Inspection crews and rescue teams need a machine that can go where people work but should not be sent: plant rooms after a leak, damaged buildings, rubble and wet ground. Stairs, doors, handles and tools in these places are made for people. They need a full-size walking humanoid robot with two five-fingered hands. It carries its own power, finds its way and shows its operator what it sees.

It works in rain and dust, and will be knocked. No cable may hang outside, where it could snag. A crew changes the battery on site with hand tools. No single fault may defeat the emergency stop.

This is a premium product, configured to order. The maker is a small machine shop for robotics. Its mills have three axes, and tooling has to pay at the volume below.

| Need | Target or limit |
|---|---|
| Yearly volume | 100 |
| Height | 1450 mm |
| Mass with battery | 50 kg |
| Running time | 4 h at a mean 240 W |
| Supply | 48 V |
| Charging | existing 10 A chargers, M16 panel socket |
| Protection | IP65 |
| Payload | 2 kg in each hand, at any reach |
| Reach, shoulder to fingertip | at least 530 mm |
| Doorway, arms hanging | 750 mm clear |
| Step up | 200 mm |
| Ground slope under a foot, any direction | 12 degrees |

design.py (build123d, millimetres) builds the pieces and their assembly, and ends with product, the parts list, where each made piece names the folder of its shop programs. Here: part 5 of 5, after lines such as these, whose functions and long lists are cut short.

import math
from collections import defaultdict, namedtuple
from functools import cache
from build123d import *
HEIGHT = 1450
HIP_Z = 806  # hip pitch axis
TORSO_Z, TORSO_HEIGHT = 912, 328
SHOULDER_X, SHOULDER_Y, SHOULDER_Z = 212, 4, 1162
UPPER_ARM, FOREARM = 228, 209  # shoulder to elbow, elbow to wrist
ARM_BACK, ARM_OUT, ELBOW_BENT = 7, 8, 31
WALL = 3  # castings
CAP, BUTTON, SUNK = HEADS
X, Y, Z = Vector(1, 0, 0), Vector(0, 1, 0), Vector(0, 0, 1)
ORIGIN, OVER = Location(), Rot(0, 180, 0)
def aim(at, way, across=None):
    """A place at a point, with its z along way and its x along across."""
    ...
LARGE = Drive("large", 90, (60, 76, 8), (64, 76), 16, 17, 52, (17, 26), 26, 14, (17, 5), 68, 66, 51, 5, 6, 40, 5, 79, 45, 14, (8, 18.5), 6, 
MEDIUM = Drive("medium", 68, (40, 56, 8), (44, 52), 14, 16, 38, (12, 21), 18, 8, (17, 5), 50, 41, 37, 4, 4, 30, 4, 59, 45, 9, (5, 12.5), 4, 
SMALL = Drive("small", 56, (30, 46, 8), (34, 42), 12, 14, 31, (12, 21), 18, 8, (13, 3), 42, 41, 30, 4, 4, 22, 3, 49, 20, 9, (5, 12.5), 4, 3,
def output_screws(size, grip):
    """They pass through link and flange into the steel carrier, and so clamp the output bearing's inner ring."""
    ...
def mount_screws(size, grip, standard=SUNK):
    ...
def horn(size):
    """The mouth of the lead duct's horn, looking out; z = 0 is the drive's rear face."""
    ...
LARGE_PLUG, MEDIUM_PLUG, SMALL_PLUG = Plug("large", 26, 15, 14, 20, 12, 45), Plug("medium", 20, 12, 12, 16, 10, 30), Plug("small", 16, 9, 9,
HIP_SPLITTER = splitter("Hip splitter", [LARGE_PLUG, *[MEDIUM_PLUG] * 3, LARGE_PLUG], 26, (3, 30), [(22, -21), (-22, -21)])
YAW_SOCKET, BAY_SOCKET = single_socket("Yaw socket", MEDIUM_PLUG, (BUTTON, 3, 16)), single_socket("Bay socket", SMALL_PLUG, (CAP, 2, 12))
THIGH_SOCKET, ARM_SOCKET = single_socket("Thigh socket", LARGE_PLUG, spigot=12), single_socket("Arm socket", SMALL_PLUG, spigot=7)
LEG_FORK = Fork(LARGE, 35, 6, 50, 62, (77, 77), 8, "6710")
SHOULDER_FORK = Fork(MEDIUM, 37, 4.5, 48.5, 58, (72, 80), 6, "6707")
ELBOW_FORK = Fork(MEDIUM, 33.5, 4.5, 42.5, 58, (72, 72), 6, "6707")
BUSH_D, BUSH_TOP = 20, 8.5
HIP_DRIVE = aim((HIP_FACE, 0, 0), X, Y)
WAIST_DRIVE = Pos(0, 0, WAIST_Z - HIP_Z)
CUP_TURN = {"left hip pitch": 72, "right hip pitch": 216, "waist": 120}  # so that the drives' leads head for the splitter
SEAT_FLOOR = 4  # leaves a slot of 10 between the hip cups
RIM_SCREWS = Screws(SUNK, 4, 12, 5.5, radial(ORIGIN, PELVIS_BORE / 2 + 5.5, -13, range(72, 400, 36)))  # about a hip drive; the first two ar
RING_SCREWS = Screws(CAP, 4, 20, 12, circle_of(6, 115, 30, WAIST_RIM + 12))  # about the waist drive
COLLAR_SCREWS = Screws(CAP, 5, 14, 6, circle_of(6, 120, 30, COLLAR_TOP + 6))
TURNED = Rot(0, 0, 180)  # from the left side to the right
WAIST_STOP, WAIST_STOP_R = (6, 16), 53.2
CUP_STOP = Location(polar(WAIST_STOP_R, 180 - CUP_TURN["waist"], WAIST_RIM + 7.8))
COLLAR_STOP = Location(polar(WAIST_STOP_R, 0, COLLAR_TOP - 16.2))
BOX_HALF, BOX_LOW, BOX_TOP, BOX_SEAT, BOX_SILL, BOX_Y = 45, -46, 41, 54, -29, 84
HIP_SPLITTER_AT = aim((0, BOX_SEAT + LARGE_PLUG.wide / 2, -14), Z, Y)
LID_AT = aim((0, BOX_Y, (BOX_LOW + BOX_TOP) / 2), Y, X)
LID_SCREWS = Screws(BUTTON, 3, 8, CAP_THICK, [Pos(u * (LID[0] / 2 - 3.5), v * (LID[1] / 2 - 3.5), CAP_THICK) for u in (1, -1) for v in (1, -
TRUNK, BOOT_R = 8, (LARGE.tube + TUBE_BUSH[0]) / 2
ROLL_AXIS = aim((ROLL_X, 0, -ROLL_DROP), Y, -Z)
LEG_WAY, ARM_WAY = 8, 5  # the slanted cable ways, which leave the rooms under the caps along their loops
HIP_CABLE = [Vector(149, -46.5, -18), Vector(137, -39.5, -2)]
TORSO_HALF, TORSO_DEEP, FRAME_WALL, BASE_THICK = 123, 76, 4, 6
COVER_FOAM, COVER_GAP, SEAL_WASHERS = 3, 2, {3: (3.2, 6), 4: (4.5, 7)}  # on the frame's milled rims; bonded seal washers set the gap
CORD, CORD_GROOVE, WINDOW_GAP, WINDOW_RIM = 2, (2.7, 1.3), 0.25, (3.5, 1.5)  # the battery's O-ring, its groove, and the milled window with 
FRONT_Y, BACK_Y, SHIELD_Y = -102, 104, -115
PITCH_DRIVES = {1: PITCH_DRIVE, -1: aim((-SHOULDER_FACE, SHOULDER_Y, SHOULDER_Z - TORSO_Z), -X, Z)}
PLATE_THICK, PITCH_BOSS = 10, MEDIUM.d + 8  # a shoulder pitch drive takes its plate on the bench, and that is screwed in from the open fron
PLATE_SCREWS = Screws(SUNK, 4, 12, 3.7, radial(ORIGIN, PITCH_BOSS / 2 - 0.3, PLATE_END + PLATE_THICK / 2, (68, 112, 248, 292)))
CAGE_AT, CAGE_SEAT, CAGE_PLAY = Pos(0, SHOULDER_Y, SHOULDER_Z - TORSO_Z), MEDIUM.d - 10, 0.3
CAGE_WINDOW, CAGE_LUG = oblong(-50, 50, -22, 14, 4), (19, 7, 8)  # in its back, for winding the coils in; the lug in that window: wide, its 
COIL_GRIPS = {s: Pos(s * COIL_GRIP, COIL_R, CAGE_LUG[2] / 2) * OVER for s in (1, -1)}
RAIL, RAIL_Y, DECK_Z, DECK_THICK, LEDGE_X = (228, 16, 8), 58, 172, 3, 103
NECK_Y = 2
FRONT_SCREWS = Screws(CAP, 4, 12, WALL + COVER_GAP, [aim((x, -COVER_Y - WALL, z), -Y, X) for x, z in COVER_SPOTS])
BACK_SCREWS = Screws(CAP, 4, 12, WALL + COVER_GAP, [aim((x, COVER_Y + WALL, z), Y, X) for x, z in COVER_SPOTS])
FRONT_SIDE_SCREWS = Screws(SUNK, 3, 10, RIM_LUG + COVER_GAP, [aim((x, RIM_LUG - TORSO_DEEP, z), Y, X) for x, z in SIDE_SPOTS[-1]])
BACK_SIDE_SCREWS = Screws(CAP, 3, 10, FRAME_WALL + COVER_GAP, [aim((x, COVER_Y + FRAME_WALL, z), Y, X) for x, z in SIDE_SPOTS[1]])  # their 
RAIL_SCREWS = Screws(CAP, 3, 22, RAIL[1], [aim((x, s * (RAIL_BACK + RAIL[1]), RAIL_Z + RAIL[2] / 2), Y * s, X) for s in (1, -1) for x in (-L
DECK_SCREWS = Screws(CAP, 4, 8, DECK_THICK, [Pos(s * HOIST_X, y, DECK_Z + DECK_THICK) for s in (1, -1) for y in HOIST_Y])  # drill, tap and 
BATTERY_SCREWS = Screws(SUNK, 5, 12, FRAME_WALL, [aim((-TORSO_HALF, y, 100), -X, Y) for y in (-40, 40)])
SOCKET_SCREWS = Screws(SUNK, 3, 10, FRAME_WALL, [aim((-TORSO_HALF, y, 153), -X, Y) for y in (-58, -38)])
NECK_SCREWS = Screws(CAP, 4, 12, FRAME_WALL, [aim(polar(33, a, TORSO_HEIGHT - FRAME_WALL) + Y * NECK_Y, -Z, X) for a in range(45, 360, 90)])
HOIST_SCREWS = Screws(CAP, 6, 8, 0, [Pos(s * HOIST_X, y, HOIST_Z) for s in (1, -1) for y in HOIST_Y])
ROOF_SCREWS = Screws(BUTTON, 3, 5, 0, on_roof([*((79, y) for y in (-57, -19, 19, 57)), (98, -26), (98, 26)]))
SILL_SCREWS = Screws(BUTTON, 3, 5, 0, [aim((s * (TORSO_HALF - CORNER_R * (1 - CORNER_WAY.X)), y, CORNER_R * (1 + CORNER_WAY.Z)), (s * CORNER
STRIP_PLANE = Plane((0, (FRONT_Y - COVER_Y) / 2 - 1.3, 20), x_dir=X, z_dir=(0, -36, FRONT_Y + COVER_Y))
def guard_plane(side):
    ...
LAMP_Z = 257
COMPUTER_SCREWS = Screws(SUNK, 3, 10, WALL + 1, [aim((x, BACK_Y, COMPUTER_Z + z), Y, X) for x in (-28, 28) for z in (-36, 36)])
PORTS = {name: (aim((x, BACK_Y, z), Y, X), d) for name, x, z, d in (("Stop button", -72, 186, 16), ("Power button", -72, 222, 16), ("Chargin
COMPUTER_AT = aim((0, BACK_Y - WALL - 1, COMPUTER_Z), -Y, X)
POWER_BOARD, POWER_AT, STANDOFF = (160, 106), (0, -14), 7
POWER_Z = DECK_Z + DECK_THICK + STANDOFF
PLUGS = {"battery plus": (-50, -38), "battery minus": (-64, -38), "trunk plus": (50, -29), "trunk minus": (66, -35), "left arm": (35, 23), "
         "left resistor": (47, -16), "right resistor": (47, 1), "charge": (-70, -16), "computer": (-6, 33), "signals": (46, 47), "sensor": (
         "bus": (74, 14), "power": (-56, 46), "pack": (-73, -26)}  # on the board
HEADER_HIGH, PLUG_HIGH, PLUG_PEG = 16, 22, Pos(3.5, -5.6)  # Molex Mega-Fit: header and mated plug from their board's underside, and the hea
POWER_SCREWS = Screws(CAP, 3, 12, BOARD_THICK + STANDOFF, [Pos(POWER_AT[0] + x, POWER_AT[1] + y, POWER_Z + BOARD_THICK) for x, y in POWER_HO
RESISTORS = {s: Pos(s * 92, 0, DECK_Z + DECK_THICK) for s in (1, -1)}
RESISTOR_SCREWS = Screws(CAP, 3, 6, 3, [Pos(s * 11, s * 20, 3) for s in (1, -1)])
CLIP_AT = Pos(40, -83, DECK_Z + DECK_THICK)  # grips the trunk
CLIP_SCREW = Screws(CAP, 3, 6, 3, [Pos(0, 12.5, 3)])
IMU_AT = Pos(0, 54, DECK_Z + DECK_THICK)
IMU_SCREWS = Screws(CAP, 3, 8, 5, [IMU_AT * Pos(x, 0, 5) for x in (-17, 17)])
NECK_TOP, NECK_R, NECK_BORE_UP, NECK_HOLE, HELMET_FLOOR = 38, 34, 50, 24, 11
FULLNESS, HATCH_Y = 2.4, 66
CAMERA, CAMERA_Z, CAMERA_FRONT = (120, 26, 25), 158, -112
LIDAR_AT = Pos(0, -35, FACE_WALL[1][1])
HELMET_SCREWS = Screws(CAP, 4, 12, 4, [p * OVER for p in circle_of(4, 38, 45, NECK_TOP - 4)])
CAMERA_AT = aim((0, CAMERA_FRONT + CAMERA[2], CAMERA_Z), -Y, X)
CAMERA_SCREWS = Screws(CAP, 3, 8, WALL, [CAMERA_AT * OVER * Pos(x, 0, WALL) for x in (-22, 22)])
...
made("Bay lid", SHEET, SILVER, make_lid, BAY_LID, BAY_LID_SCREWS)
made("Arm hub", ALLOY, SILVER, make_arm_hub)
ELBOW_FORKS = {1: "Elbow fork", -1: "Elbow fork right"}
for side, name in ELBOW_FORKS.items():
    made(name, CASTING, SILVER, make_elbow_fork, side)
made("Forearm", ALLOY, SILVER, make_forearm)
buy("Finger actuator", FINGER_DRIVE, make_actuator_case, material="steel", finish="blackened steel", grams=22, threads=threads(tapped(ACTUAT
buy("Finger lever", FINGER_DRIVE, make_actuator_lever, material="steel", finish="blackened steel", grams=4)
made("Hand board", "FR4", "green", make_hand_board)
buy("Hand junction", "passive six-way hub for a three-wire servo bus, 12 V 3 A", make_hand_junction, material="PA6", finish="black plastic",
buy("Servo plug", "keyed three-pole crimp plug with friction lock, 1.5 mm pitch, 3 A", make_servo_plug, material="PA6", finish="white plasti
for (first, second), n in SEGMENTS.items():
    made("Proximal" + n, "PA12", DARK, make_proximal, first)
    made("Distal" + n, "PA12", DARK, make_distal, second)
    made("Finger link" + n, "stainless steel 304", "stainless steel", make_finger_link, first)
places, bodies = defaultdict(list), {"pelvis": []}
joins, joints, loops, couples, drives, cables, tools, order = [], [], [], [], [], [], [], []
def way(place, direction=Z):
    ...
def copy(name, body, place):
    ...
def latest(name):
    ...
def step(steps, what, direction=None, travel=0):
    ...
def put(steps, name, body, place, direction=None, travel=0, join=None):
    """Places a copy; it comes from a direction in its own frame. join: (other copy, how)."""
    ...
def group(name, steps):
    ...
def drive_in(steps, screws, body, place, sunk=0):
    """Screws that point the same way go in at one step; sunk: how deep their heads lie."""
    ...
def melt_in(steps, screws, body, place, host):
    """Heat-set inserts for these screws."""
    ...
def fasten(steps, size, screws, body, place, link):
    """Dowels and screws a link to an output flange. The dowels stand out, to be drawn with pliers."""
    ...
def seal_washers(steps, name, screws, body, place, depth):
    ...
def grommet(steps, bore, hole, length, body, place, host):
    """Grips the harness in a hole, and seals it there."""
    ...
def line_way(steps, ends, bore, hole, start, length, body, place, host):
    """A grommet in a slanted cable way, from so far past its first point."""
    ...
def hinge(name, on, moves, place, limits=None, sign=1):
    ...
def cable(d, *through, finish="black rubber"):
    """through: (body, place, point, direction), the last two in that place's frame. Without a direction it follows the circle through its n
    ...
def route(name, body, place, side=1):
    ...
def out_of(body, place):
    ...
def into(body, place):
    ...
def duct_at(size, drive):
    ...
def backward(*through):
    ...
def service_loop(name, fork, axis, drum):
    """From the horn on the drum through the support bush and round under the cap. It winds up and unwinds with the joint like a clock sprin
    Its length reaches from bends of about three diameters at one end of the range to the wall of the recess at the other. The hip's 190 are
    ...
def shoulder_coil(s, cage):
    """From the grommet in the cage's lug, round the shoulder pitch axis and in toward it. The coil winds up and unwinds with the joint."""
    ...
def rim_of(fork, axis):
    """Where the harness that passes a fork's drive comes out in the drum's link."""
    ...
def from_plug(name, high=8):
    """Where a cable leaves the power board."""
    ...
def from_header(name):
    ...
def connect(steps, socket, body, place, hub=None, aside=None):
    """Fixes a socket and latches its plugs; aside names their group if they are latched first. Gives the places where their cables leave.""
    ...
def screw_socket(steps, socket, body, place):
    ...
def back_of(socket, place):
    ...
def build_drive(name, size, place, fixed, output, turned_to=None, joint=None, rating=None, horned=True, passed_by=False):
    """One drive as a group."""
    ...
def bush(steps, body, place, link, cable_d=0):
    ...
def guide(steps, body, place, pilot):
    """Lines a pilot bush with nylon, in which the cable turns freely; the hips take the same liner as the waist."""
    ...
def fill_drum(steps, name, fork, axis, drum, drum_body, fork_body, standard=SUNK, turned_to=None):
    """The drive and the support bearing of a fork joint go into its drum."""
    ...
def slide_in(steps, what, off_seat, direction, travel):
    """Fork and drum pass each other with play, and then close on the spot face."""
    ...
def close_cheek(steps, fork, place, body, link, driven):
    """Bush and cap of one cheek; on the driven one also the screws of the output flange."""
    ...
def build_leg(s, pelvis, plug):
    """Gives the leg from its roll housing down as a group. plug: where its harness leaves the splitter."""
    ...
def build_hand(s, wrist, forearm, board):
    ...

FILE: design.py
def build_arm(s, torso):
    """Puts the shoulder on the torso. Gives the steps for the rest of the arm, which hangs across the battery's way."""
    side, turn = HANDS[s], ORIGIN if s > 0 else TURNED
    shoulder, fork, arm, elbow, forearm = (f"{side} {n}" for n in ("shoulder", "arm fork", "upper arm", "elbow fork", "forearm"))
    swung = Pos(s * SHOULDER_X, SHOULDER_Y, SHOULDER_Z) * Rot(ARM_BACK, 0, 0)
    hung = swung * Rot(0, -s * ARM_OUT, 0)
    link_at, fork_at, arm_at = swung * turn, hung * turn, hung * Pos(0, 0, -UPPER_ARM)
    elbow_at, pitch = arm_at * Rot(-ELBOW_BENT, 0, 0), torso * PITCH_DRIVES[s]
    yaw, roll = fork_at * ARM_YAW, elbow_at * FOREARM_ROLL
    arm_socket, plugs = arm_at * UPPER_HUB * Pos(0, 0, HUB_FLOOR + ARM_SOCKET.long), {}
    hinge(side + " shoulder pitch", "torso", shoulder, pitch, [-160 - ARM_BACK, 160 - ARM_BACK], s)
    hinge(side + " shoulder roll", shoulder, fork, link_at * SHOULDER_AXIS, [-10 - ARM_OUT, 130 - ARM_OUT], -1)
    hinge(side + " arm yaw", fork, arm, yaw, [-120, 120], -s)
    hinge(side + " elbow", arm, elbow, arm_at * ELBOW_AXIS, [-ELBOW_BENT, 125 - ELBOW_BENT], -1)
    hinge(side + " forearm roll", elbow, forearm, roll, [-120, 120], -s)

    def fork_with_drive(name, piece, place, joint, drive, hub, fixed, output):
        steps = []
        new = put(steps, piece, fixed, place)
        step(steps, build_drive(f"{side} {joint}", SMALL, drive, fixed, output, hub), way(drive), 66)
        drive_in(steps, mount_screws(SMALL, YAW_FLOOR, CAP), fixed, drive)
        screw_socket(steps, BAY_SOCKET, fixed, drive * BAY_SOCKET_AT)
        carrier = put(steps, "Arm hub", output, hub, Z, 12)
        fasten(steps, SMALL, output_screws(SMALL, HUB_FLOOR), output, hub, carrier)
        if output == arm:
            plugs[arm], = connect(steps, ARM_SOCKET, arm, arm_socket, carrier)
        else:
            grommet(steps, 4, 7, 8, output, hub * Pos(0, 0, -2.5), carrier)
        return group(name, steps), new

    def close_bay(steps, body, drive):
        plug = copy("Plug small", body, drive * BAY_SOCKET_AT)
        steps.append({"put": [plug], "path": [way(drive, move) for move in BAY_PLUG_WAY]})
        joins.append([plug, latest(BAY_SOCKET.name), "snap"])
        plugs[body] = drive * BAY_SOCKET_AT * Pos(0, 0, SMALL_PLUG.grip)
        put(steps, "Bay lid", body, drive * BAY_LID_AT, Z, 5)
        drive_in(steps, BAY_LID_SCREWS, body, drive * BAY_LID_AT)

    flange = link_at * aim((NECK_FACE, 0, 0), X, Y)
    steps = []
    put(steps, "Shoulder plate", "torso", pitch)
    step(steps, build_drive(side + " shoulder pitch", MEDIUM, pitch, "torso", shoulder, flange), way(pitch), 8)
    drive_in(steps, mount_screws(MEDIUM, PLATE_THICK), "torso", pitch)
    step(order, group(side + " shoulder pitch", steps), way(pitch), 72)
    drive_in(order, PLATE_SCREWS, "torso", pitch)
    link = put(order, "Shoulder link", shoulder, link_at, X, 10)
    bush(order, shoulder, flange, link, MEDIUM.cable)
    fasten(order, MEDIUM, output_screws(MEDIUM, 6), shoulder, flange, link)
    fill_drum(order, side + " shoulder roll", SHOULDER_FORK, link_at * SHOULDER_AXIS, link, shoulder, fork, CAP, fork_at * SHOULDER_AXIS)
    put(order, "Shoulder pad", shoulder, link_at, X, 30, (link, "glue"))
    name, piece = fork_with_drive(fork, "Arm fork", fork_at, "arm yaw", yaw, arm_at * UPPER_HUB, fork, arm)
    later = []
    slide_in(later, name, way(fork_at * SHOULDER_AXIS), way(fork_at, -Z), 90)
    line_way(later, SHOULDER_CABLE, SMALL.cable, ARM_WAY, 9, 14, fork, fork_at, piece)
    close_cheek(later, SHOULDER_FORK, fork_at * SHOULDER_AXIS, fork, piece, True)
    close_cheek(later, SHOULDER_FORK, fork_at * SHOULDER_AXIS * OVER, fork, piece, False)
    close_bay(later, fork, yaw)

    steps, hub = [], roll * FOREARM_TURN[s]
    fill_drum(steps, side + " elbow", ELBOW_FORK, arm_at * ELBOW_AXIS, put(steps, "Upper arm " + side, arm, arm_at), arm, elbow, SUNK, elbow_at * ELBOW_AXIS)
    name, piece = fork_with_drive(elbow, ELBOW_FORKS[s], elbow_at, "forearm roll", roll, hub, elbow, forearm)
    slide_in(steps, name, way(elbow_at * ELBOW_AXIS), way(elbow_at, -Z), 85)
    line_way(steps, ELBOW_CABLE, SMALL.cable, ARM_WAY, 7, 14, elbow, elbow_at, piece)
    close_cheek(steps, ELBOW_FORK, elbow_at * ELBOW_AXIS, elbow, piece, True)
    close_cheek(steps, ELBOW_FORK, elbow_at * ELBOW_AXIS * Rot(180, 0, 0), elbow, piece, False)
    close_bay(steps, elbow, roll)
    put(steps, "Hand board", forearm, hub * HAND_BOARD_AT, Z, 12)
    drive_in(steps, HAND_BOARD_SCREWS, forearm, hub)
    put(steps, "Forearm", forearm, hub, Z, 56)
    drive_in(steps, FOREARM_SCREWS, forearm, hub)
    wrist = elbow_at * Pos(0, 0, -FOREARM)
    step(steps, build_hand(s, wrist, forearm, hub * HAND_BOARD_AT), way(wrist, -Z), 18)
    drive_in(steps, WRIST_SCREWS, forearm, hub)
    step(later, group(arm, steps), way(arm_at, -Z), 36)
    drive_in(later, UPPER_SCREWS[s], arm, arm_at * UPPER_HUB)

    d, board = SMALL.cable, hub * HAND_BOARD_AT
    cable(d, *from_header(side + " arm"), *route(side + " arm", "torso", torso), *shoulder_coil(s, torso * CAGE_AT), out_of("torso", duct_at(MEDIUM, pitch)),
          (shoulder, pitch, (0, 0, BUSH_TOP), Z), into(shoulder, rim_of(SHOULDER_FORK, link_at * SHOULDER_AXIS)))
    cable(MEDIUM.lead, *from_header(side + " shoulder"), *route(side + " shoulder", "torso", torso), into("torso", duct_at(MEDIUM, pitch) * horn(MEDIUM)))
    to_hand = [out_of(forearm, board), *route("hand power", forearm, hub), *((forearm, board, (*HAND_PLUGS["power"], high), -Z) for high in (PLUG_HIGH, HEADER_HIGH))]
    for name, loop, (a, b), body, place, drive, end in (
        ("shoulder", (SHOULDER_FORK, link_at * SHOULDER_AXIS, shoulder), SHOULDER_CABLE, fork, fork_at, yaw, [into(arm, back_of(ARM_SOCKET, arm_socket))]),
        ("elbow", (ELBOW_FORK, arm_at * ELBOW_AXIS, arm), ELBOW_CABLE, elbow, elbow_at, roll, to_hand),
    ):
        bay = (body, place, b + (a - b) / 10, b - a)
        cable(d, *service_loop(name, *loop), (body, place, a + (b - a) / 10, b - a), bay, *route(name + " bay", body, drive), (body, duct_at(SMALL, drive), (-1, 0, 3), Z), *end)
        cable(SMALL.lead, bay, *route(name + " spur", body, drive), into(body, plugs[body]))
        cable(SMALL.lead, out_of(body, duct_at(SMALL, drive) * horn(SMALL)), *route("bay lead", body, drive), into(body, back_of(BAY_SOCKET, drive * BAY_SOCKET_AT)))
    cable(d, out_of(arm, plugs[arm]), *route("upper arm", arm, arm_at), into(arm, rim_of(ELBOW_FORK, arm_at * ELBOW_AXIS)))
    cable(2, out_of(forearm, board), *route("hand bus", forearm, hub), (forearm, board, (*HAND_PLUGS["bus"], 8), -Z))
    return later


def build_head(at):
    steps = []
    helmet = put(steps, "Helmet", "torso", at)
    for screws in HELMET_INSERTS:
        melt_in(steps, screws, "torso", at, helmet)
    neck = put(steps, "Neck", "torso", at, -Z, 45)
    drive_in(steps, HELMET_SCREWS, "torso", at)
    put(steps, "Neck gland", "torso", at * Pos(0, 0, NECK_TOP - 4), -Z, 45, (neck, "press"))
    grommet(steps, 4, 12, WALL, "torso", at * CAMERA_AT * Pos(0, 0, -WALL), helmet)
    put(steps, "Face liner", "torso", at, -Y, 90, (helmet, "glue"))
    put(steps, "Camera", "torso", at * CAMERA_AT, Z, 30)
    drive_in(steps, CAMERA_SCREWS, "torso", at)
    for s in (1, -1):
        put(steps, "Side light " + HANDS[s], "torso", at, X * s, 16, (helmet, "glue"))
        put(steps, "Side lamp", "torso", at * aim((s * (LIGHT_FLOOR - WALL), *LIGHT_WINDOW), -X * s, Y), Z, 20, (helmet, "glue"))
    steps.append({"put": [copy("Lidar seal", "torso", at * LIDAR_AT * Pos(0, 0, -0.375 * CORD))], "path": [[0, 0, 20], [0, 170, 0]]})
    steps.append({"put": [copy("Lidar", "torso", at * LIDAR_AT)], "path": [[0, 0, 34], [0, 170, 0]]})
    seal_washers(steps, "Seal washer M3", LIDAR_SCREWS, "torso", at, GASKET_GAP)
    drive_in(steps, LIDAR_SCREWS, "torso", at)
    put(steps, "Hatch gasket", "torso", at * Pos(0, HATCH_Y + (GASKET_GAP + GASKET) / 2) * Plane.XZ.location, -Z, 6)
    seal_washers(steps, "Seal washer M3", HATCH_SCREWS, "torso", at, HATCH_SCREWS.grip)
    put(steps, "Helmet hatch", "torso", at, Y, 20)
    drive_in(steps, HATCH_SCREWS, "torso", at)
    return group("head", steps)


def build_covers(at):
    front, back = [], []
    cover = put(front, "Front cover", "torso", at)
    melt_in(front, FRONT_SIDE_SCREWS, "torso", at, cover)
    for s in (1, -1):
        put(front, "Corner guard " + HANDS[s], "torso", at * guard_plane(s).location, Z, 6, (cover, "glue"))
    put(front, "Lower strip", "torso", at * STRIP_PLANE.offset(-1).location, Z, 5, (cover, "glue"))
    put(front, "Chest lamp", "torso", at * aim((0, FRONT_Y, LAMP_Z), -Y, X), Z, 5, (cover, "glue"))
    shield = put(front, "Chest shield", "torso", at, -Y, 50, (cover, "glue"))
    for name in ("Chest bezel", "Chest lens"):
        put(front, name, "torso", at, -Y, 18, (shield, "glue"))
    cover = put(back, "Back cover", "torso", at)
    put(back, "Computer", "torso", at * COMPUTER_AT, Z, 30)
    drive_in(back, COMPUTER_SCREWS, "torso", at)
    for name, (place, d) in PORTS.items():
        put(back, name, "torso", at * place, Z, 30)
        put(back, f"Panel nut M{d}", "torso", at * place * OVER * Pos(0, 0, WALL), Z, 30)
    for name, steps, s, *sets in (("front", front, -1, FRONT_SCREWS, FRONT_SIDE_SCREWS), ("back", back, 1, BACK_SCREWS, BACK_SIDE_SCREWS)):
        put(order, COVER_GASKETS[s], "torso", at * Pos(0, s * (TORSO_DEEP + COVER_GAP / 2) + COVER_FOAM / 2) * Plane.XZ.location, -Z * s, 6)
        for screws in sets:
            step(order, [copy(f"Cover washer M{screws.d}", "torso", at * p * Pos(0, 0, -screws.grip)) for p in screws.places], Y * s, 6)
        step(order, group(name, steps), Y * s, 50)
        for screws in sets:
            drive_in(order, screws, "torso", at)

def build_robot():
    pelvis, torso = Pos(0, 0, HIP_Z), Pos(0, 0, TORSO_Z)
    waist, horns = pelvis * WAIST_DRIVE, {}
    put(order, "Pelvis", "pelvis", pelvis)
    hinge("waist", "pelvis", "torso", waist, [-150, 150])
    for name, piece, place, output, screws in (("left hip pitch", "Hip cup", pelvis * HIP_DRIVE, "left hip link", RIM_SCREWS), ("right hip pitch", "Hip cup", pelvis * TURNED * HIP_DRIVE, "right hip link", RIM_SCREWS),
                                               ("waist", "Waist cup", waist, "torso", RING_SCREWS)):
        if piece == "Hip cup":
            hinge(name, "pelvis", output, place, [-120, 60], round(way(place).X))
        steps, cup = [], place * Rot(0, 0, CUP_TURN[name])
        put(steps, piece, "pelvis", cup)
        step(steps, build_drive(name, LARGE, cup, "pelvis", output, place), way(place), 66)
        drive_in(steps, mount_screws(LARGE, SEAT_FLOOR), "pelvis", cup)
        if name == "waist":
            put(steps, "Waist gland", "pelvis", duct_at(LARGE, cup), -Z, 8, (latest("Drive cover large"), "glue"))
            put(steps, "Waist stop pin", "pelvis", cup * CUP_STOP, Z, WAIST_STOP[1] + 6, (latest(piece), "press"))
        horns[name] = duct_at(LARGE, cup) * horn(LARGE)
        step(order, group(name + " cup", steps), way(place), 66)
        drive_in(order, screws, "pelvis", place)
    plugs = dict(zip(("left leg", "left hip pitch", "waist", "right hip pitch", "right leg"), connect(order, HIP_SPLITTER, "pelvis", pelvis * HIP_SPLITTER_AT)))
    for name, mouth in horns.items():
        cable(LARGE.lead, out_of("pelvis", plugs[name]), *route(name, "pelvis", pelvis), into("pelvis", mouth))
    for s in (1, -1):
        at, body = pelvis * (ORIGIN if s > 0 else TURNED), HANDS[s] + " hip link"
        link = put(order, "Hip link", body, at, X, 10)
        pilot = bush(order, body, at * HIP_DRIVE, link)
        fasten(order, LARGE, output_screws(LARGE, 6), body, at * HIP_DRIVE, link)
        guide(order, body, at * HIP_DRIVE, pilot)
        put(order, "Hip loop guard", body, at, -Z, 110, (link, "glue"))
        line_way(order, HIP_CABLE, LARGE.cable, LEG_WAY, 10, 10, body, at, link)
        put(order, "Hip inset", body, at, X, 20, (link, "glue"))
        slide_in(order, build_leg(s, pelvis, plugs[HANDS[s] + " leg"]), -way(at * ROLL_AXIS), -Z, 120)
        close_cheek(order, LEG_FORK, at * ROLL_AXIS, body, link, True)
        close_cheek(order, LEG_FORK, at * ROLL_AXIS * OVER, body, link, False)
    put(order, "Pelvis lid", "pelvis", pelvis * LID_AT, Z, 5)
    drive_in(order, LID_SCREWS, "pelvis", pelvis * LID_AT)
    collar = put(order, "Waist collar", "torso", waist, Z, 32)
    guide(order, "torso", waist, bush(order, "torso", waist, collar))
    fasten(order, LARGE, output_screws(LARGE, 6), "torso", waist, collar)
    put(order, "Waist stop pin", "torso", waist * COLLAR_STOP, Z, WAIST_STOP[1] + 6, (collar, "press"))
    put(order, "Torso frame", "torso", torso, Z, 24)
    drive_in(order, COLLAR_SCREWS, "torso", waist, 20)
    step(order, build_head(torso * Pos(0, NECK_Y, TORSO_HEIGHT)), Z, 10)
    drive_in(order, NECK_SCREWS, "torso", torso)
    for screws in (HOIST_SCREWS, ROOF_SCREWS, SILL_SCREWS):
        drive_in(order, screws, "torso", torso)
    for s in (1, -1):
        put(order, "Battery rail", "torso", torso * Pos(0, s * RAIL_Y), Y * s, 50)
    drive_in(order, RAIL_SCREWS, "torso", torso)
    put(order, "Battery socket", "torso", torso, -Y, 60)
    drive_in(order, SOCKET_SCREWS, "torso", torso)
    steps = []
    cage = put(steps, "Shoulder loop cage", "torso", torso * CAGE_AT)
    for grip in COIL_GRIPS.values():
        grommet(steps, MEDIUM.cable, *CAGE_LUG[1:], "torso", torso * CAGE_AT * grip, cage)
    step(order, group("cage", steps), X, 210)
    arms = [*build_arm(1, torso), *build_arm(-1, torso)]
    steps = []
    put(steps, "Deck", "torso", torso)
    for name, place, screws in (*(("Brake resistor", at, RESISTOR_SCREWS) for at in RESISTORS.values()), ("Trunk clip", CLIP_AT, CLIP_SCREW)):
        put(steps, name, "torso", torso * place, Z, 5)
        drive_in(steps, screws, "torso", torso * place)
    step(steps, [copy("Spacer", "torso", torso * p * Pos(0, 0, -POWER_SCREWS.grip)) for p in POWER_SCREWS.places], Z, 5)
    put(steps, "Power board", "torso", torso * Pos(*POWER_AT, POWER_Z), Z, 5)
    drive_in(steps, POWER_SCREWS, "torso", torso)
    put(steps, "Inertial sensor", "torso", torso * IMU_AT, Z, 5)
    drive_in(steps, IMU_SCREWS, "torso", torso)
    order.append({"put": [group("deck", steps)], "path": [[0, 0, 4], [0, -160, 0]]})
    drive_in(order, DECK_SCREWS, "torso", torso, 8)
    build_covers(torso)
    steps = []
    put(steps, "Battery", "torso", torso)
    steps.append({"put": [copy("Battery seal", "torso", torso)], "in_place": "opened"})
    step(order, group("battery", steps), X, 250)
    drive_in(order, BATTERY_SCREWS, "torso", torso)
    order.extend(arms)

    t = lambda at, to: ("torso", torso, at, to)
    for x, d, name, colour in ((-104, 6, "battery plus", "#c0281e rubber"), (-110.5, 6, "battery minus", "black rubber"), (-116, 3, "pack", "black rubber")):  # plus, minus and CAN of the battery
        cable(d, t((x, -66, 146), -Y), *route(name, "torso", torso), *backward(from_plug(name)), finish=colour)
    clip = ("torso", torso * CLIP_AT, (0, 0, 10), Z)
    cable(TRUNK, ("pelvis", pelvis, (0, BOX_SEAT, BOX_SILL + 5), -Y), *backward(*route("trunk", "pelvis", pelvis)), ("pelvis", duct_at(LARGE, waist), (0, 0, -7), Z), ("torso", waist, (0, 0, BUSH_TOP), Z),
          *route("waist coil", "torso", torso), clip)
    for name, d, colour in (("trunk plus", 4, "#c0281e rubber"), ("trunk minus", 4, "black rubber"), ("bus", 2, "black rubber")):
        cable(d, clip, *route(name, "torso", torso), *backward(from_plug(name)), finish=colour)
    cable(5, from_plug("computer"), t((-6, 58, 222), Y))
    cable(5, from_plug("signals"), t((40, 58, 214), Y))
    cable(3, from_plug("sensor"), t((7, 42, 200), (-0.6, 0.8, 0)), t((0, 52, 187), -Z))
    cable(4, from_plug("stop"), t((-50, 44, 203), (-0.75, 0.65, 0)), t((-72, 80, 186), Y))
    cable(3, from_plug("power"), t((-65, 54, 216), (-0.3, 0.85, 0.4)), t((-72, 80, 222), Y))
    for s, place in RESISTORS.items():
        cable(5, from_plug(HANDS[s] + " resistor"), *route(HANDS[s] + " resistor", "torso", torso), ("torso", torso * place, (0, -25, 8), Y))
    for name in ("left arm", "right arm", "left shoulder", "right shoulder"):  # the CAN pairs join their limbs' cables
        ends = [Vector(*POWER_AT) + Vector(*PLUGS[plug]) for plug in ("bus", name)]
        cable(2, from_plug("bus"), t((ends[0] + ends[1]) / 2 + Z * (POWER_Z + 26), ends[1] - ends[0]), *backward(from_plug(name, HEADER_HIGH)))
    cable(5, from_plug("charge"), t((-52, -8, 211), (0.7, 0.7, 0)), t((30, 40, 203), (0.9, 0.4, -0.15)), t((72, 86, 186), Y))
    cable(3, from_plug("lamp"), t((-10, 14, 218), (0.1, -1, 0)), t((-5, -30, 221), None), t((0, -92, LAMP_Z), -Y), t((0, FRONT_Y, LAMP_Z), -Y))
    h = lambda at, to: ("torso", torso * Pos(0, NECK_Y, TORSO_HEIGHT), at, to)
    cable(4, t((5, 58, 262), -Y), t((5, 26, 281), None), t((5, NECK_Y, 315), Z), h((5, 0, 50), Z), h((5, 36, 100), Z), h((0, 0, 160), -Y), h((0, CAMERA_FRONT + CAMERA[2], CAMERA_Z), -Y))
    cable(4, t((-5, 58, 262), -Y), t((-5, 26, 281), None), t((-5, NECK_Y, 315), Z), h((-5, 0, 50), Z), h((-5, 34, 100), Z), h((-5, -8, 136), -Y))
    for s in (1, -1):
        cable(3, h((s * 20, -8, 136), Y), h((s * (LIGHT_FLOOR - WALL - 2), *LIGHT_WINDOW), X * s))


# Supply rails, all from the power board on the deck:
#   48 V, 40 A and 80 A for 10 s, from the battery through its socket: 10 mm2 on ring lugs and M5 terminals of 85 A. The pack reports on CAN, and the charging socket feeds it at 10 A.
#   48 V drives, behind two switches in series. Each contact of the stop button starts a timer of its own, which after 2 s drops a self-holding relay that opens one of them; the computer's watchdog drops both relays at once.
#     The computer reads both contacts, relays and switches, and makes the robot kneel while the timers run. Only its reset closes the switches again, on a ramp of 0.1 s.
#     Above 56.3 V a chopper feeds two brake resistors, each 26 A behind a 30 A fuse, and each watched by the computer. They take 2850 W; the controller keeps braking under that.
#     Legs and waist: the 8 mm trunk (2 x 6 mm2, thin-wall, 200 C) on M5 terminals, behind a bolted 80 A fuse, which bears all that the pack gives. It ends in the hip splitter.
#       That holds a slow fuse link in each way: 20 A for each 5 mm lead (2 x 2.5 mm2) to waist and hip pitch, and 35 A for the 6 mm harness (2 x 3.3 mm2) to each leg's hip roll, hip yaw and knee.
#       The yaw socket holds a 20 A link for the hip yaw drive's 5 mm lead. The cores of all these are thin-wall, 200 C, as the trunk's are.
#       The ankle splitter holds a 15 A fuse link for each ankle drive's 3 mm lead (2 x 1 mm2), and ends its leg's CAN pair in 240 ohm.
#       At full speed a large drive draws 18 A at its rating and 36 A at peak. The controller shares out the pack's current, and gives one leg 30 A, and 80 A for 2 s.
#     Each arm: 15 A fuse, a 3 mm lead to the shoulder pitch drive, and a 4 mm harness (2 x 1.3 mm2) to shoulder roll, arm yaw (3 mm lead), elbow, forearm roll (3 mm lead) and hand board.
#       A medium or small drive draws 4 A, and 12 A at peak.
#     At hip roll, knee, shoulder roll and elbow the harness's cores run unbroken through the drive's lead duct. One tap of a lead's section is welded to each, and only that enters the board.
#     A driver board feeds its own motor by three leads through the cup's floor, and reads both encoder magnets itself.
#       Its two three-axis Hall sensors stand a quarter turn apart: their axial fields give the rotor's angle, their radial fields the output's.
#     The hand board in each forearm makes 12 V, 2 A, and turns CAN into the serial bus of the five finger actuators.
#   12 V, 5 A, behind the power button (without it the drives' switches open too): computer (15 A plug; CAN and stop signals in a cable of their own), inertial sensor, chest lamp;
#     from the computer the camera and the lidar (4 mm each, through the neck), and from the lidar's plug the side lamps.
# A harness is loose fine-stranded cores and the CAN pair in a soft sleeve, and is potted into its drive. Its crimped contacts are threaded first, and then latch into their keyed plugs.
# While a drum slides into its fork, the loop's end lies coiled in the support bearing. The waist twists the trunk over 870, which is 170 degrees a metre.
# At the hip the drum halts 41 short of its place: the harness is fed through that bearing under the cheek, and its pitch loop is laid over the guard from the link's open side.
# The limbs' harnesses are rated for torsion, 360 degrees a metre each way. Their sleeves (TPE-E, 150 C) are heat-set to the shoulder's coil and the hip's pitch loop, and lie untwisted at mid-range.
#   Shoulder pitch: free from the grommet in the cage, through the coil and the drive, to the grommet in the pilot bush.
#   Hip pitch: free from the gland of its plug, through the drive, the nylon guide and the loop in the hip link, to the grommet in the cheek.
# Each cable is drawn as one line for all of its cores, without its splices and its plugs on the boards
# There are no brakes and no fans. The controller keeps arms, legs and trunk from meeting each other within their ranges.
@cache
def shape(name):
    maker, sizes = makers[name]
    return maker(*sizes)


def copies(name):
    return [place * shape(name) for place in places[name]]


if __name__ == "__main__":
    build_robot()
    assembly = Compound(children=[
        *copies("Bearing 6801 inner"),  # Bearing 6801 inner
        *copies("Bearing 6801 outer"),  # Bearing 6801 outer
        *copies("Wave washer 21"),  # Wave washer 21
        *copies("Bearing 6803 inner"),  # Bearing 6803 inner
        *copies("Bearing 6803 outer"),  # Bearing 6803 outer
        *copies("Wave washer 26"),  # Wave washer 26
        *copies("Bearing 6710 inner"),  # Bearing 6710 inner
        *copies("Bearing 6710 outer"),  # Bearing 6710 outer
        *copies("Bearing 6707 inner"),  # Bearing 6707 inner
        *copies("Bearing 6707 outer"),  # Bearing 6707 outer
        *copies("Drive cup large"),  # Drive cup large
        *copies("Drive nose large"),  # Drive nose large
        *copies("Drive cover large"),  # Drive cover large
        *copies("Output flange large"),  # Output flange large
        *copies("Rotor shaft large"),  # Rotor shaft large
        *copies("Cable tube large"),  # Cable tube large
        *copies("Stator large"),  # Stator large
        *copies("Rotor large"),  # Rotor large
        *copies("Ring gear large"),  # Ring gear large
        *copies("Planet carrier large"),  # Planet carrier large
        *copies("Eccentric large"),  # Eccentric large
        *copies("Crossed rollers large inner"),  # Crossed rollers large inner
        *copies("Crossed rollers large outer"),  # Crossed rollers large outer
        *copies("Lip seal large"),  # Lip seal large
        *copies("Drive cup medium"),  # Drive cup medium
        *copies("Drive nose medium"),  # Drive nose medium
        *copies("Drive cover medium"),  # Drive cover medium
        *copies("Output flange medium"),  # Output flange medium
        *copies("Rotor shaft medium"),  # Rotor shaft medium
        *copies("Cable tube medium"),  # Cable tube medium
        *copies("Stator medium"),  # Stator medium
        *copies("Rotor medium"),  # Rotor medium
        *copies("Ring gear medium"),  # Ring gear medium
        *copies("Planet carrier medium"),  # Planet carrier medium
        *copies("Eccentric medium"),  # Eccentric medium
        *copies("Crossed rollers medium inner"),  # Crossed rollers medium inner
        *copies("Crossed rollers medium outer"),  # Crossed rollers medium outer
        *copies("Lip seal medium"),  # Lip seal medium
        *copies("Drive cup small"),  # Drive cup small
        *copies("Drive nose small"),  # Drive nose small
        *copies("Drive cover small"),  # Drive cover small
        *copies("Output flange small"),  # Output flange small
        *copies("Rotor shaft small"),  # Rotor shaft small
        *copies("Cable tube small"),  # Cable tube small
        *copies("Stator small"),  # Stator small
        *copies("Rotor small"),  # Rotor small
        *copies("Ring gear small"),  # Ring gear small
        *copies("Planet carrier small"),  # Planet carrier small
        *copies("Eccentric small"),  # Eccentric small
        *copies("Crossed rollers small inner"),  # Crossed rollers small inner
        *copies("Crossed rollers small outer"),  # Crossed rollers small outer
        *copies("Lip seal small"),  # Lip seal small
        *copies("Driver board large"),  # Driver board large
        *copies("Thermal pad large"),  # Thermal pad large
        *copies("Rotor magnet large"),  # Rotor magnet large
        *copies("Output magnet large"),  # Output magnet large
        *copies("Tube seal large"),  # Tube seal large
        *copies("Tube bush large"),  # Tube bush large
        *copies("Lead duct large"),  # Lead duct large
        *copies("Driver board small"),  # Driver board small
        *copies("Thermal pad small"),  # Thermal pad small
        *copies("Rotor magnet small"),  # Rotor magnet small
        *copies("Output magnet small"),  # Output magnet small
        *copies("Tube seal small"),  # Tube seal small
        *copies("Tube bush small"),  # Tube bush small
        *copies("Lead duct small"),  # Lead duct small
        *copies("Lead duct plain"),  # Lead duct plain
        *copies("Plug large"),  # Plug large
        *copies("Plug medium"),  # Plug medium
        *copies("Plug small"),  # Plug small
        *copies("Hip splitter"),  # Hip splitter
        *copies("Ankle splitter"),  # Ankle splitter
        *copies("Yaw socket"),  # Yaw socket
        *copies("Bay socket"),  # Bay socket
        *copies("Thigh socket"),  # Thigh socket
        *copies("Arm socket"),  # Arm socket
        *copies("Ring pin"),  # Ring pin
        *copies("Pilot bush"),  # Pilot bush
        *copies("Support bush large"),  # Support bush large
        *copies("Support bush medium"),  # Support bush medium
        *copies("Leg cap"),  # Leg cap
        *copies("Shoulder cap"),  # Shoulder cap
        *copies("Elbow cap"),  # Elbow cap
        *copies("Pelvis"),  # Pelvis
        *copies("Pelvis lid"),  # Pelvis lid
        *copies("Hip cup"),  # Hip cup
        *copies("Waist cup"),  # Waist cup
        *copies("Waist collar"),  # Waist collar
        *copies("Waist stop pin"),  # Waist stop pin
        *copies("Hip link"),  # Hip link
        *copies("Hip inset"),  # Hip inset
        *copies("Hip loop guard"),  # Hip loop guard
        *copies("Roll housing"),  # Roll housing
        *copies("Yaw sleeve"),  # Yaw sleeve
        *copies("Yaw band"),  # Yaw band
        *copies("Plug cover"),  # Plug cover
        *copies("Thigh hub"),  # Thigh hub
        *copies("Yaw stop pin"),  # Yaw stop pin
        *copies("Thigh drive half"),  # Thigh drive half
        *copies("Shank open half left"),  # Shank open half left
        *copies("Shank open half right"),  # Shank open half right
        *copies("Short ankle link"),  # Short ankle link
        *copies("Corner guard left"),  # Corner guard left
        *copies("Side light left"),  # Side light left
        *copies("Upper arm left"),  # Upper arm left
        *copies("Palm left"),  # Palm left
        *copies("Palm pad left"),  # Palm pad left
        *copies("Thigh bearing half"),  # Thigh bearing half
        *copies("Shank floor half left"),  # Shank floor half left
        *copies("Shank floor half right"),  # Shank floor half right
        *copies("Long ankle link"),  # Long ankle link
        *copies("Corner guard right"),  # Corner guard right
        *copies("Side light right"),  # Side light right
        *copies("Upper arm right"),  # Upper arm right
        *copies("Palm right"),  # Palm right
        *copies("Palm pad right"),  # Palm pad right
        *copies("Crank"),  # Crank
        *copies("Link ball"),  # Link ball
        *copies("Link race"),  # Link race
        *copies("Ball stud"),  # Ball stud
        *copies("Heel sleeve"),  # Heel sleeve
        *copies("Heel bolt"),  # Heel bolt
        *copies("Heel nut"),  # Heel nut
        *copies("Pin washer"),  # Pin washer
        *copies("Ankle cross"),  # Ankle cross
        *copies("Ankle pin"),  # Ankle pin
        *copies("Needle bearing"),  # Needle bearing
        *copies("Roll pin"),  # Roll pin
        *copies("Foot bracket"),  # Foot bracket
        *copies("Foot"),  # Foot
        *copies("Toe sole"),  # Toe sole
        *copies("Heel sole"),  # Heel sole
        *copies("Torso frame"),  # Torso frame
        *copies("Shoulder plate"),  # Shoulder plate
        *copies("Shoulder loop cage"),  # Shoulder loop cage
        *copies("Front gasket"),  # Front gasket
        *copies("Back gasket"),  # Back gasket
        *copies("Cover washer M3"),  # Cover washer M3
        *copies("Cover washer M4"),  # Cover washer M4
        *copies("Battery seal"),  # Battery seal
        *copies("Front cover"),  # Front cover
        *copies("Chest shield"),  # Chest shield
        *copies("Chest bezel"),  # Chest bezel
        *copies("Chest lens"),  # Chest lens
        *copies("Lower strip"),  # Lower strip
        *copies("Back cover"),  # Back cover
        *copies("Battery rail"),  # Battery rail
        *copies("Deck"),  # Deck
        *copies("Power board"),  # Power board
        *copies("Brake resistor"),  # Brake resistor
        *copies("Waist gland"),  # Waist gland
        *copies("Waist guide"),  # Waist guide
        *copies("Trunk clip"),  # Trunk clip
        *copies("Neck gland"),  # Neck gland
        *copies("Spacer"),  # Spacer
        *copies("Battery"),  # Battery
        *copies("Battery socket"),  # Battery socket
        *copies("Computer"),  # Computer
        *copies("Inertial sensor"),  # Inertial sensor
        *copies("Chest lamp"),  # Chest lamp
        *copies("Stop button"),  # Stop button
        *copies("Power button"),  # Power button
        *copies("Charging socket"),  # Charging socket
        *copies("Vent"),  # Vent
        *copies("Panel nut M12"),  # Panel nut M12
        *copies("Panel nut M16"),  # Panel nut M16
        *copies("Neck"),  # Neck
        *copies("Helmet"),  # Helmet
        *copies("Helmet hatch"),  # Helmet hatch
        *copies("Hatch gasket"),  # Hatch gasket
        *copies("Seal washer M3"),  # Seal washer M3
        *copies("Lidar seal"),  # Lidar seal
        *copies("Face liner"),  # Face liner
        *copies("Camera"),  # Camera
        *copies("Lidar"),  # Lidar
        *copies("Side lamp"),  # Side lamp
        *copies("Shoulder link"),  # Shoulder link
        *copies("Shoulder pad"),  # Shoulder pad
        *copies("Arm fork"),  # Arm fork
        *copies("Bay lid"),  # Bay lid
        *copies("Arm hub"),  # Arm hub
        *copies("Elbow fork"),  # Elbow fork
        *copies("Elbow fork right"),  # Elbow fork right
        *copies("Forearm"),  # Forearm
        *copies("Finger actuator"),  # Finger actuator
        *copies("Finger lever"),  # Finger lever
        *copies("Hand board"),  # Hand board
        *copies("Hand junction"),  # Hand junction
        *copies("Servo plug"),  # Servo plug
        *copies("Proximal long"),  # Proximal long
        *copies("Distal long"),  # Distal long
        *copies("Finger link long"),  # Finger link long
        *copies("Proximal short"),  # Proximal short
        *copies("Distal short"),  # Distal short
        *copies("Finger link short"),  # Finger link short
        *copies("Cap screw M4x12"),  # Cap screw M4x12
        *copies("Cap screw M2x6"),  # Cap screw M2x6
        *copies("Grommet 5x8x5"),  # Grommet 5x8x5
        *copies("Dowel 5x10"),  # Dowel 5x10
        *copies("Countersunk screw M5x14"),  # Countersunk screw M5x14
        *copies("Countersunk screw M4x12"),  # Countersunk screw M4x12
        *copies("Cap screw M4x20"),  # Cap screw M4x20
        *copies("Cap screw M3x30"),  # Cap screw M3x30
        *copies("Dowel 5x14"),  # Dowel 5x14
        *copies("Cap screw M5x22"),  # Cap screw M5x22
        *copies("Grommet 6x8x10"),  # Grommet 6x8x10
        *copies("Countersunk screw M5x16"),  # Countersunk screw M5x16
        *copies("Countersunk screw M2.5x6"),  # Countersunk screw M2.5x6
        *copies("Dowel 6x30"),  # Dowel 6x30
        *copies("Grommet 6x8x5"),  # Grommet 6x8x5
        *copies("Button screw M3x16"),  # Button screw M3x16
        *copies("Countersunk screw M4x10"),  # Countersunk screw M4x10
        *copies("Cap screw M5x12"),  # Cap screw M5x12
        *copies("Cap screw M3x12"),  # Cap screw M3x12
        *copies("Dowel 3x10"),  # Dowel 3x10
        *copies("Dowel 4x14"),  # Dowel 4x14
        *copies("Countersunk screw M4x22"),  # Countersunk screw M4x22
        *copies("Button screw M4x5"),  # Button screw M4x5
        *copies("Cap screw M3x20"),  # Cap screw M3x20
        *copies("Cap screw M4x16"),  # Cap screw M4x16
        *copies("Button screw M5x8"),  # Button screw M5x8
        *copies("Countersunk screw M2x6"),  # Countersunk screw M2x6

        *copies("Button screw M3x8"),  # Button screw M3x8
        *copies("Cap screw M5x14"),  # Cap screw M5x14
        *copies("Insert M4"),  # Insert M4
        *copies("Insert M3"),  # Insert M3
        *copies("Grommet 4x12x3"),  # Grommet 4x12x3
        *copies("Cap screw M3x8"),  # Cap screw M3x8
        *copies("Cap screw M3x10"),  # Cap screw M3x10
        *copies("Cap screw M6x8"),  # Cap screw M6x8
        *copies("Button screw M3x5"),  # Button screw M3x5
        *copies("Cap screw M3x22"),  # Cap screw M3x22
        *copies("Countersunk screw M3x10"),  # Countersunk screw M3x10
        *copies("Grommet 3x5x5"),  # Grommet 3x5x5
        *copies("Dowel 4x10"),  # Dowel 4x10
        *copies("Countersunk screw M4x20"),  # Countersunk screw M4x20
        *copies("Grommet 4x13x7"),  # Grommet 4x13x7
        *copies("Cap screw M4x22"),  # Cap screw M4x22
        *copies("Grommet 4x5x5"),  # Grommet 4x5x5
        *copies("Cap screw M3x14"),  # Cap screw M3x14
        *copies("Cap screw M2x12"),  # Cap screw M2x12
        *copies("Grommet 4x5x14"),  # Grommet 4x5x14
        *copies("Dowel 4x12"),  # Dowel 4x12
        *copies("Countersunk screw M2x5"),  # Countersunk screw M2x5
        *copies("Countersunk screw M4x16"),  # Countersunk screw M4x16
        *copies("Grommet 4x7x8"),  # Grommet 4x7x8
        *copies("Insert M2"),  # Insert M2
        *copies("Cap screw M2x8"),  # Cap screw M2x8
        *copies("Dowel 2x8"),  # Dowel 2x8
        *copies("Dowel 2x14"),  # Dowel 2x14
        *copies("Dowel 2x10"),  # Dowel 2x10
        *copies("Cap screw M2x5"),  # Cap screw M2x5
        *copies("Cap screw M3x6"),  # Cap screw M3x6
        *copies("Cap screw M4x8"),  # Cap screw M4x8
        *copies("Countersunk screw M5x12"),  # Countersunk screw M5x12
    ])

    product = {
        "name": "Field humanoid robot, 1450 mm",
        "yearly": 100,
        "pieces": pieces,
        "bodies": bodies,
        "joins": joins,
        "joints": joints,
        "loops": loops,
        "couples": couples,
        "drives": drives,
        "tools": tools,
        "balances": True,
        "cables": cables,
        "order": order,
        "show": [
            {"move": {"left hip pitch": -25, "right hip pitch": -25, "left knee": 50, "right knee": 50, "left ankle pitch": -25, "right ankle pitch": -25, "waist": 25,
                      "left shoulder pitch": -60, "left elbow": 40, "left forearm roll": 60, "right shoulder roll": 30}, "seconds": 1.5},
            {"move": {f"left {name}": angle for name, angle in PINCH.items()}, "seconds": 0.7},
            {"move": {"waist": -25, "left hip pitch": -70, "left knee": 95, "left hip roll": 12, "left hip yaw": 15, "left ankle roll": 10, "right hip pitch": 0, "right knee": 0, "right ankle pitch": 0,
                      "left shoulder pitch": -30, "left arm yaw": 30, "right shoulder roll": 70, "right shoulder pitch": -40, "right elbow": 60, "right arm yaw": -40, "right forearm roll": -60,
                      **{f"right {name}": angle for name, angle in PINCH.items()}}, "seconds": 1.6},
            {"move": {"waist": 0, "left hip pitch": 15, "left knee": 10, "left hip roll": 0, "left hip yaw": 0, "left ankle roll": 0, "left ankle pitch": -10, "right hip pitch": -45, "right knee": 60,
                      "right hip roll": 10, "right hip yaw": -15, "right ankle roll": -10, "right shoulder roll": 5, "left shoulder roll": 20}, "seconds": 1.3},
            {"move": {d["joint"]: 0 for d in drives}, "seconds": 1.3},
        ],
        # Torso and head are sealed by gaskets and glands, each drive by its cover and two lip seals; all boards are varnished, and pelvis and limbs drain.
        "spec": {"size": [None, None, HEIGHT], "grams": 50000, "volts": 48, "watts": 240, "ip": 65, "run_hours": 4},
    }
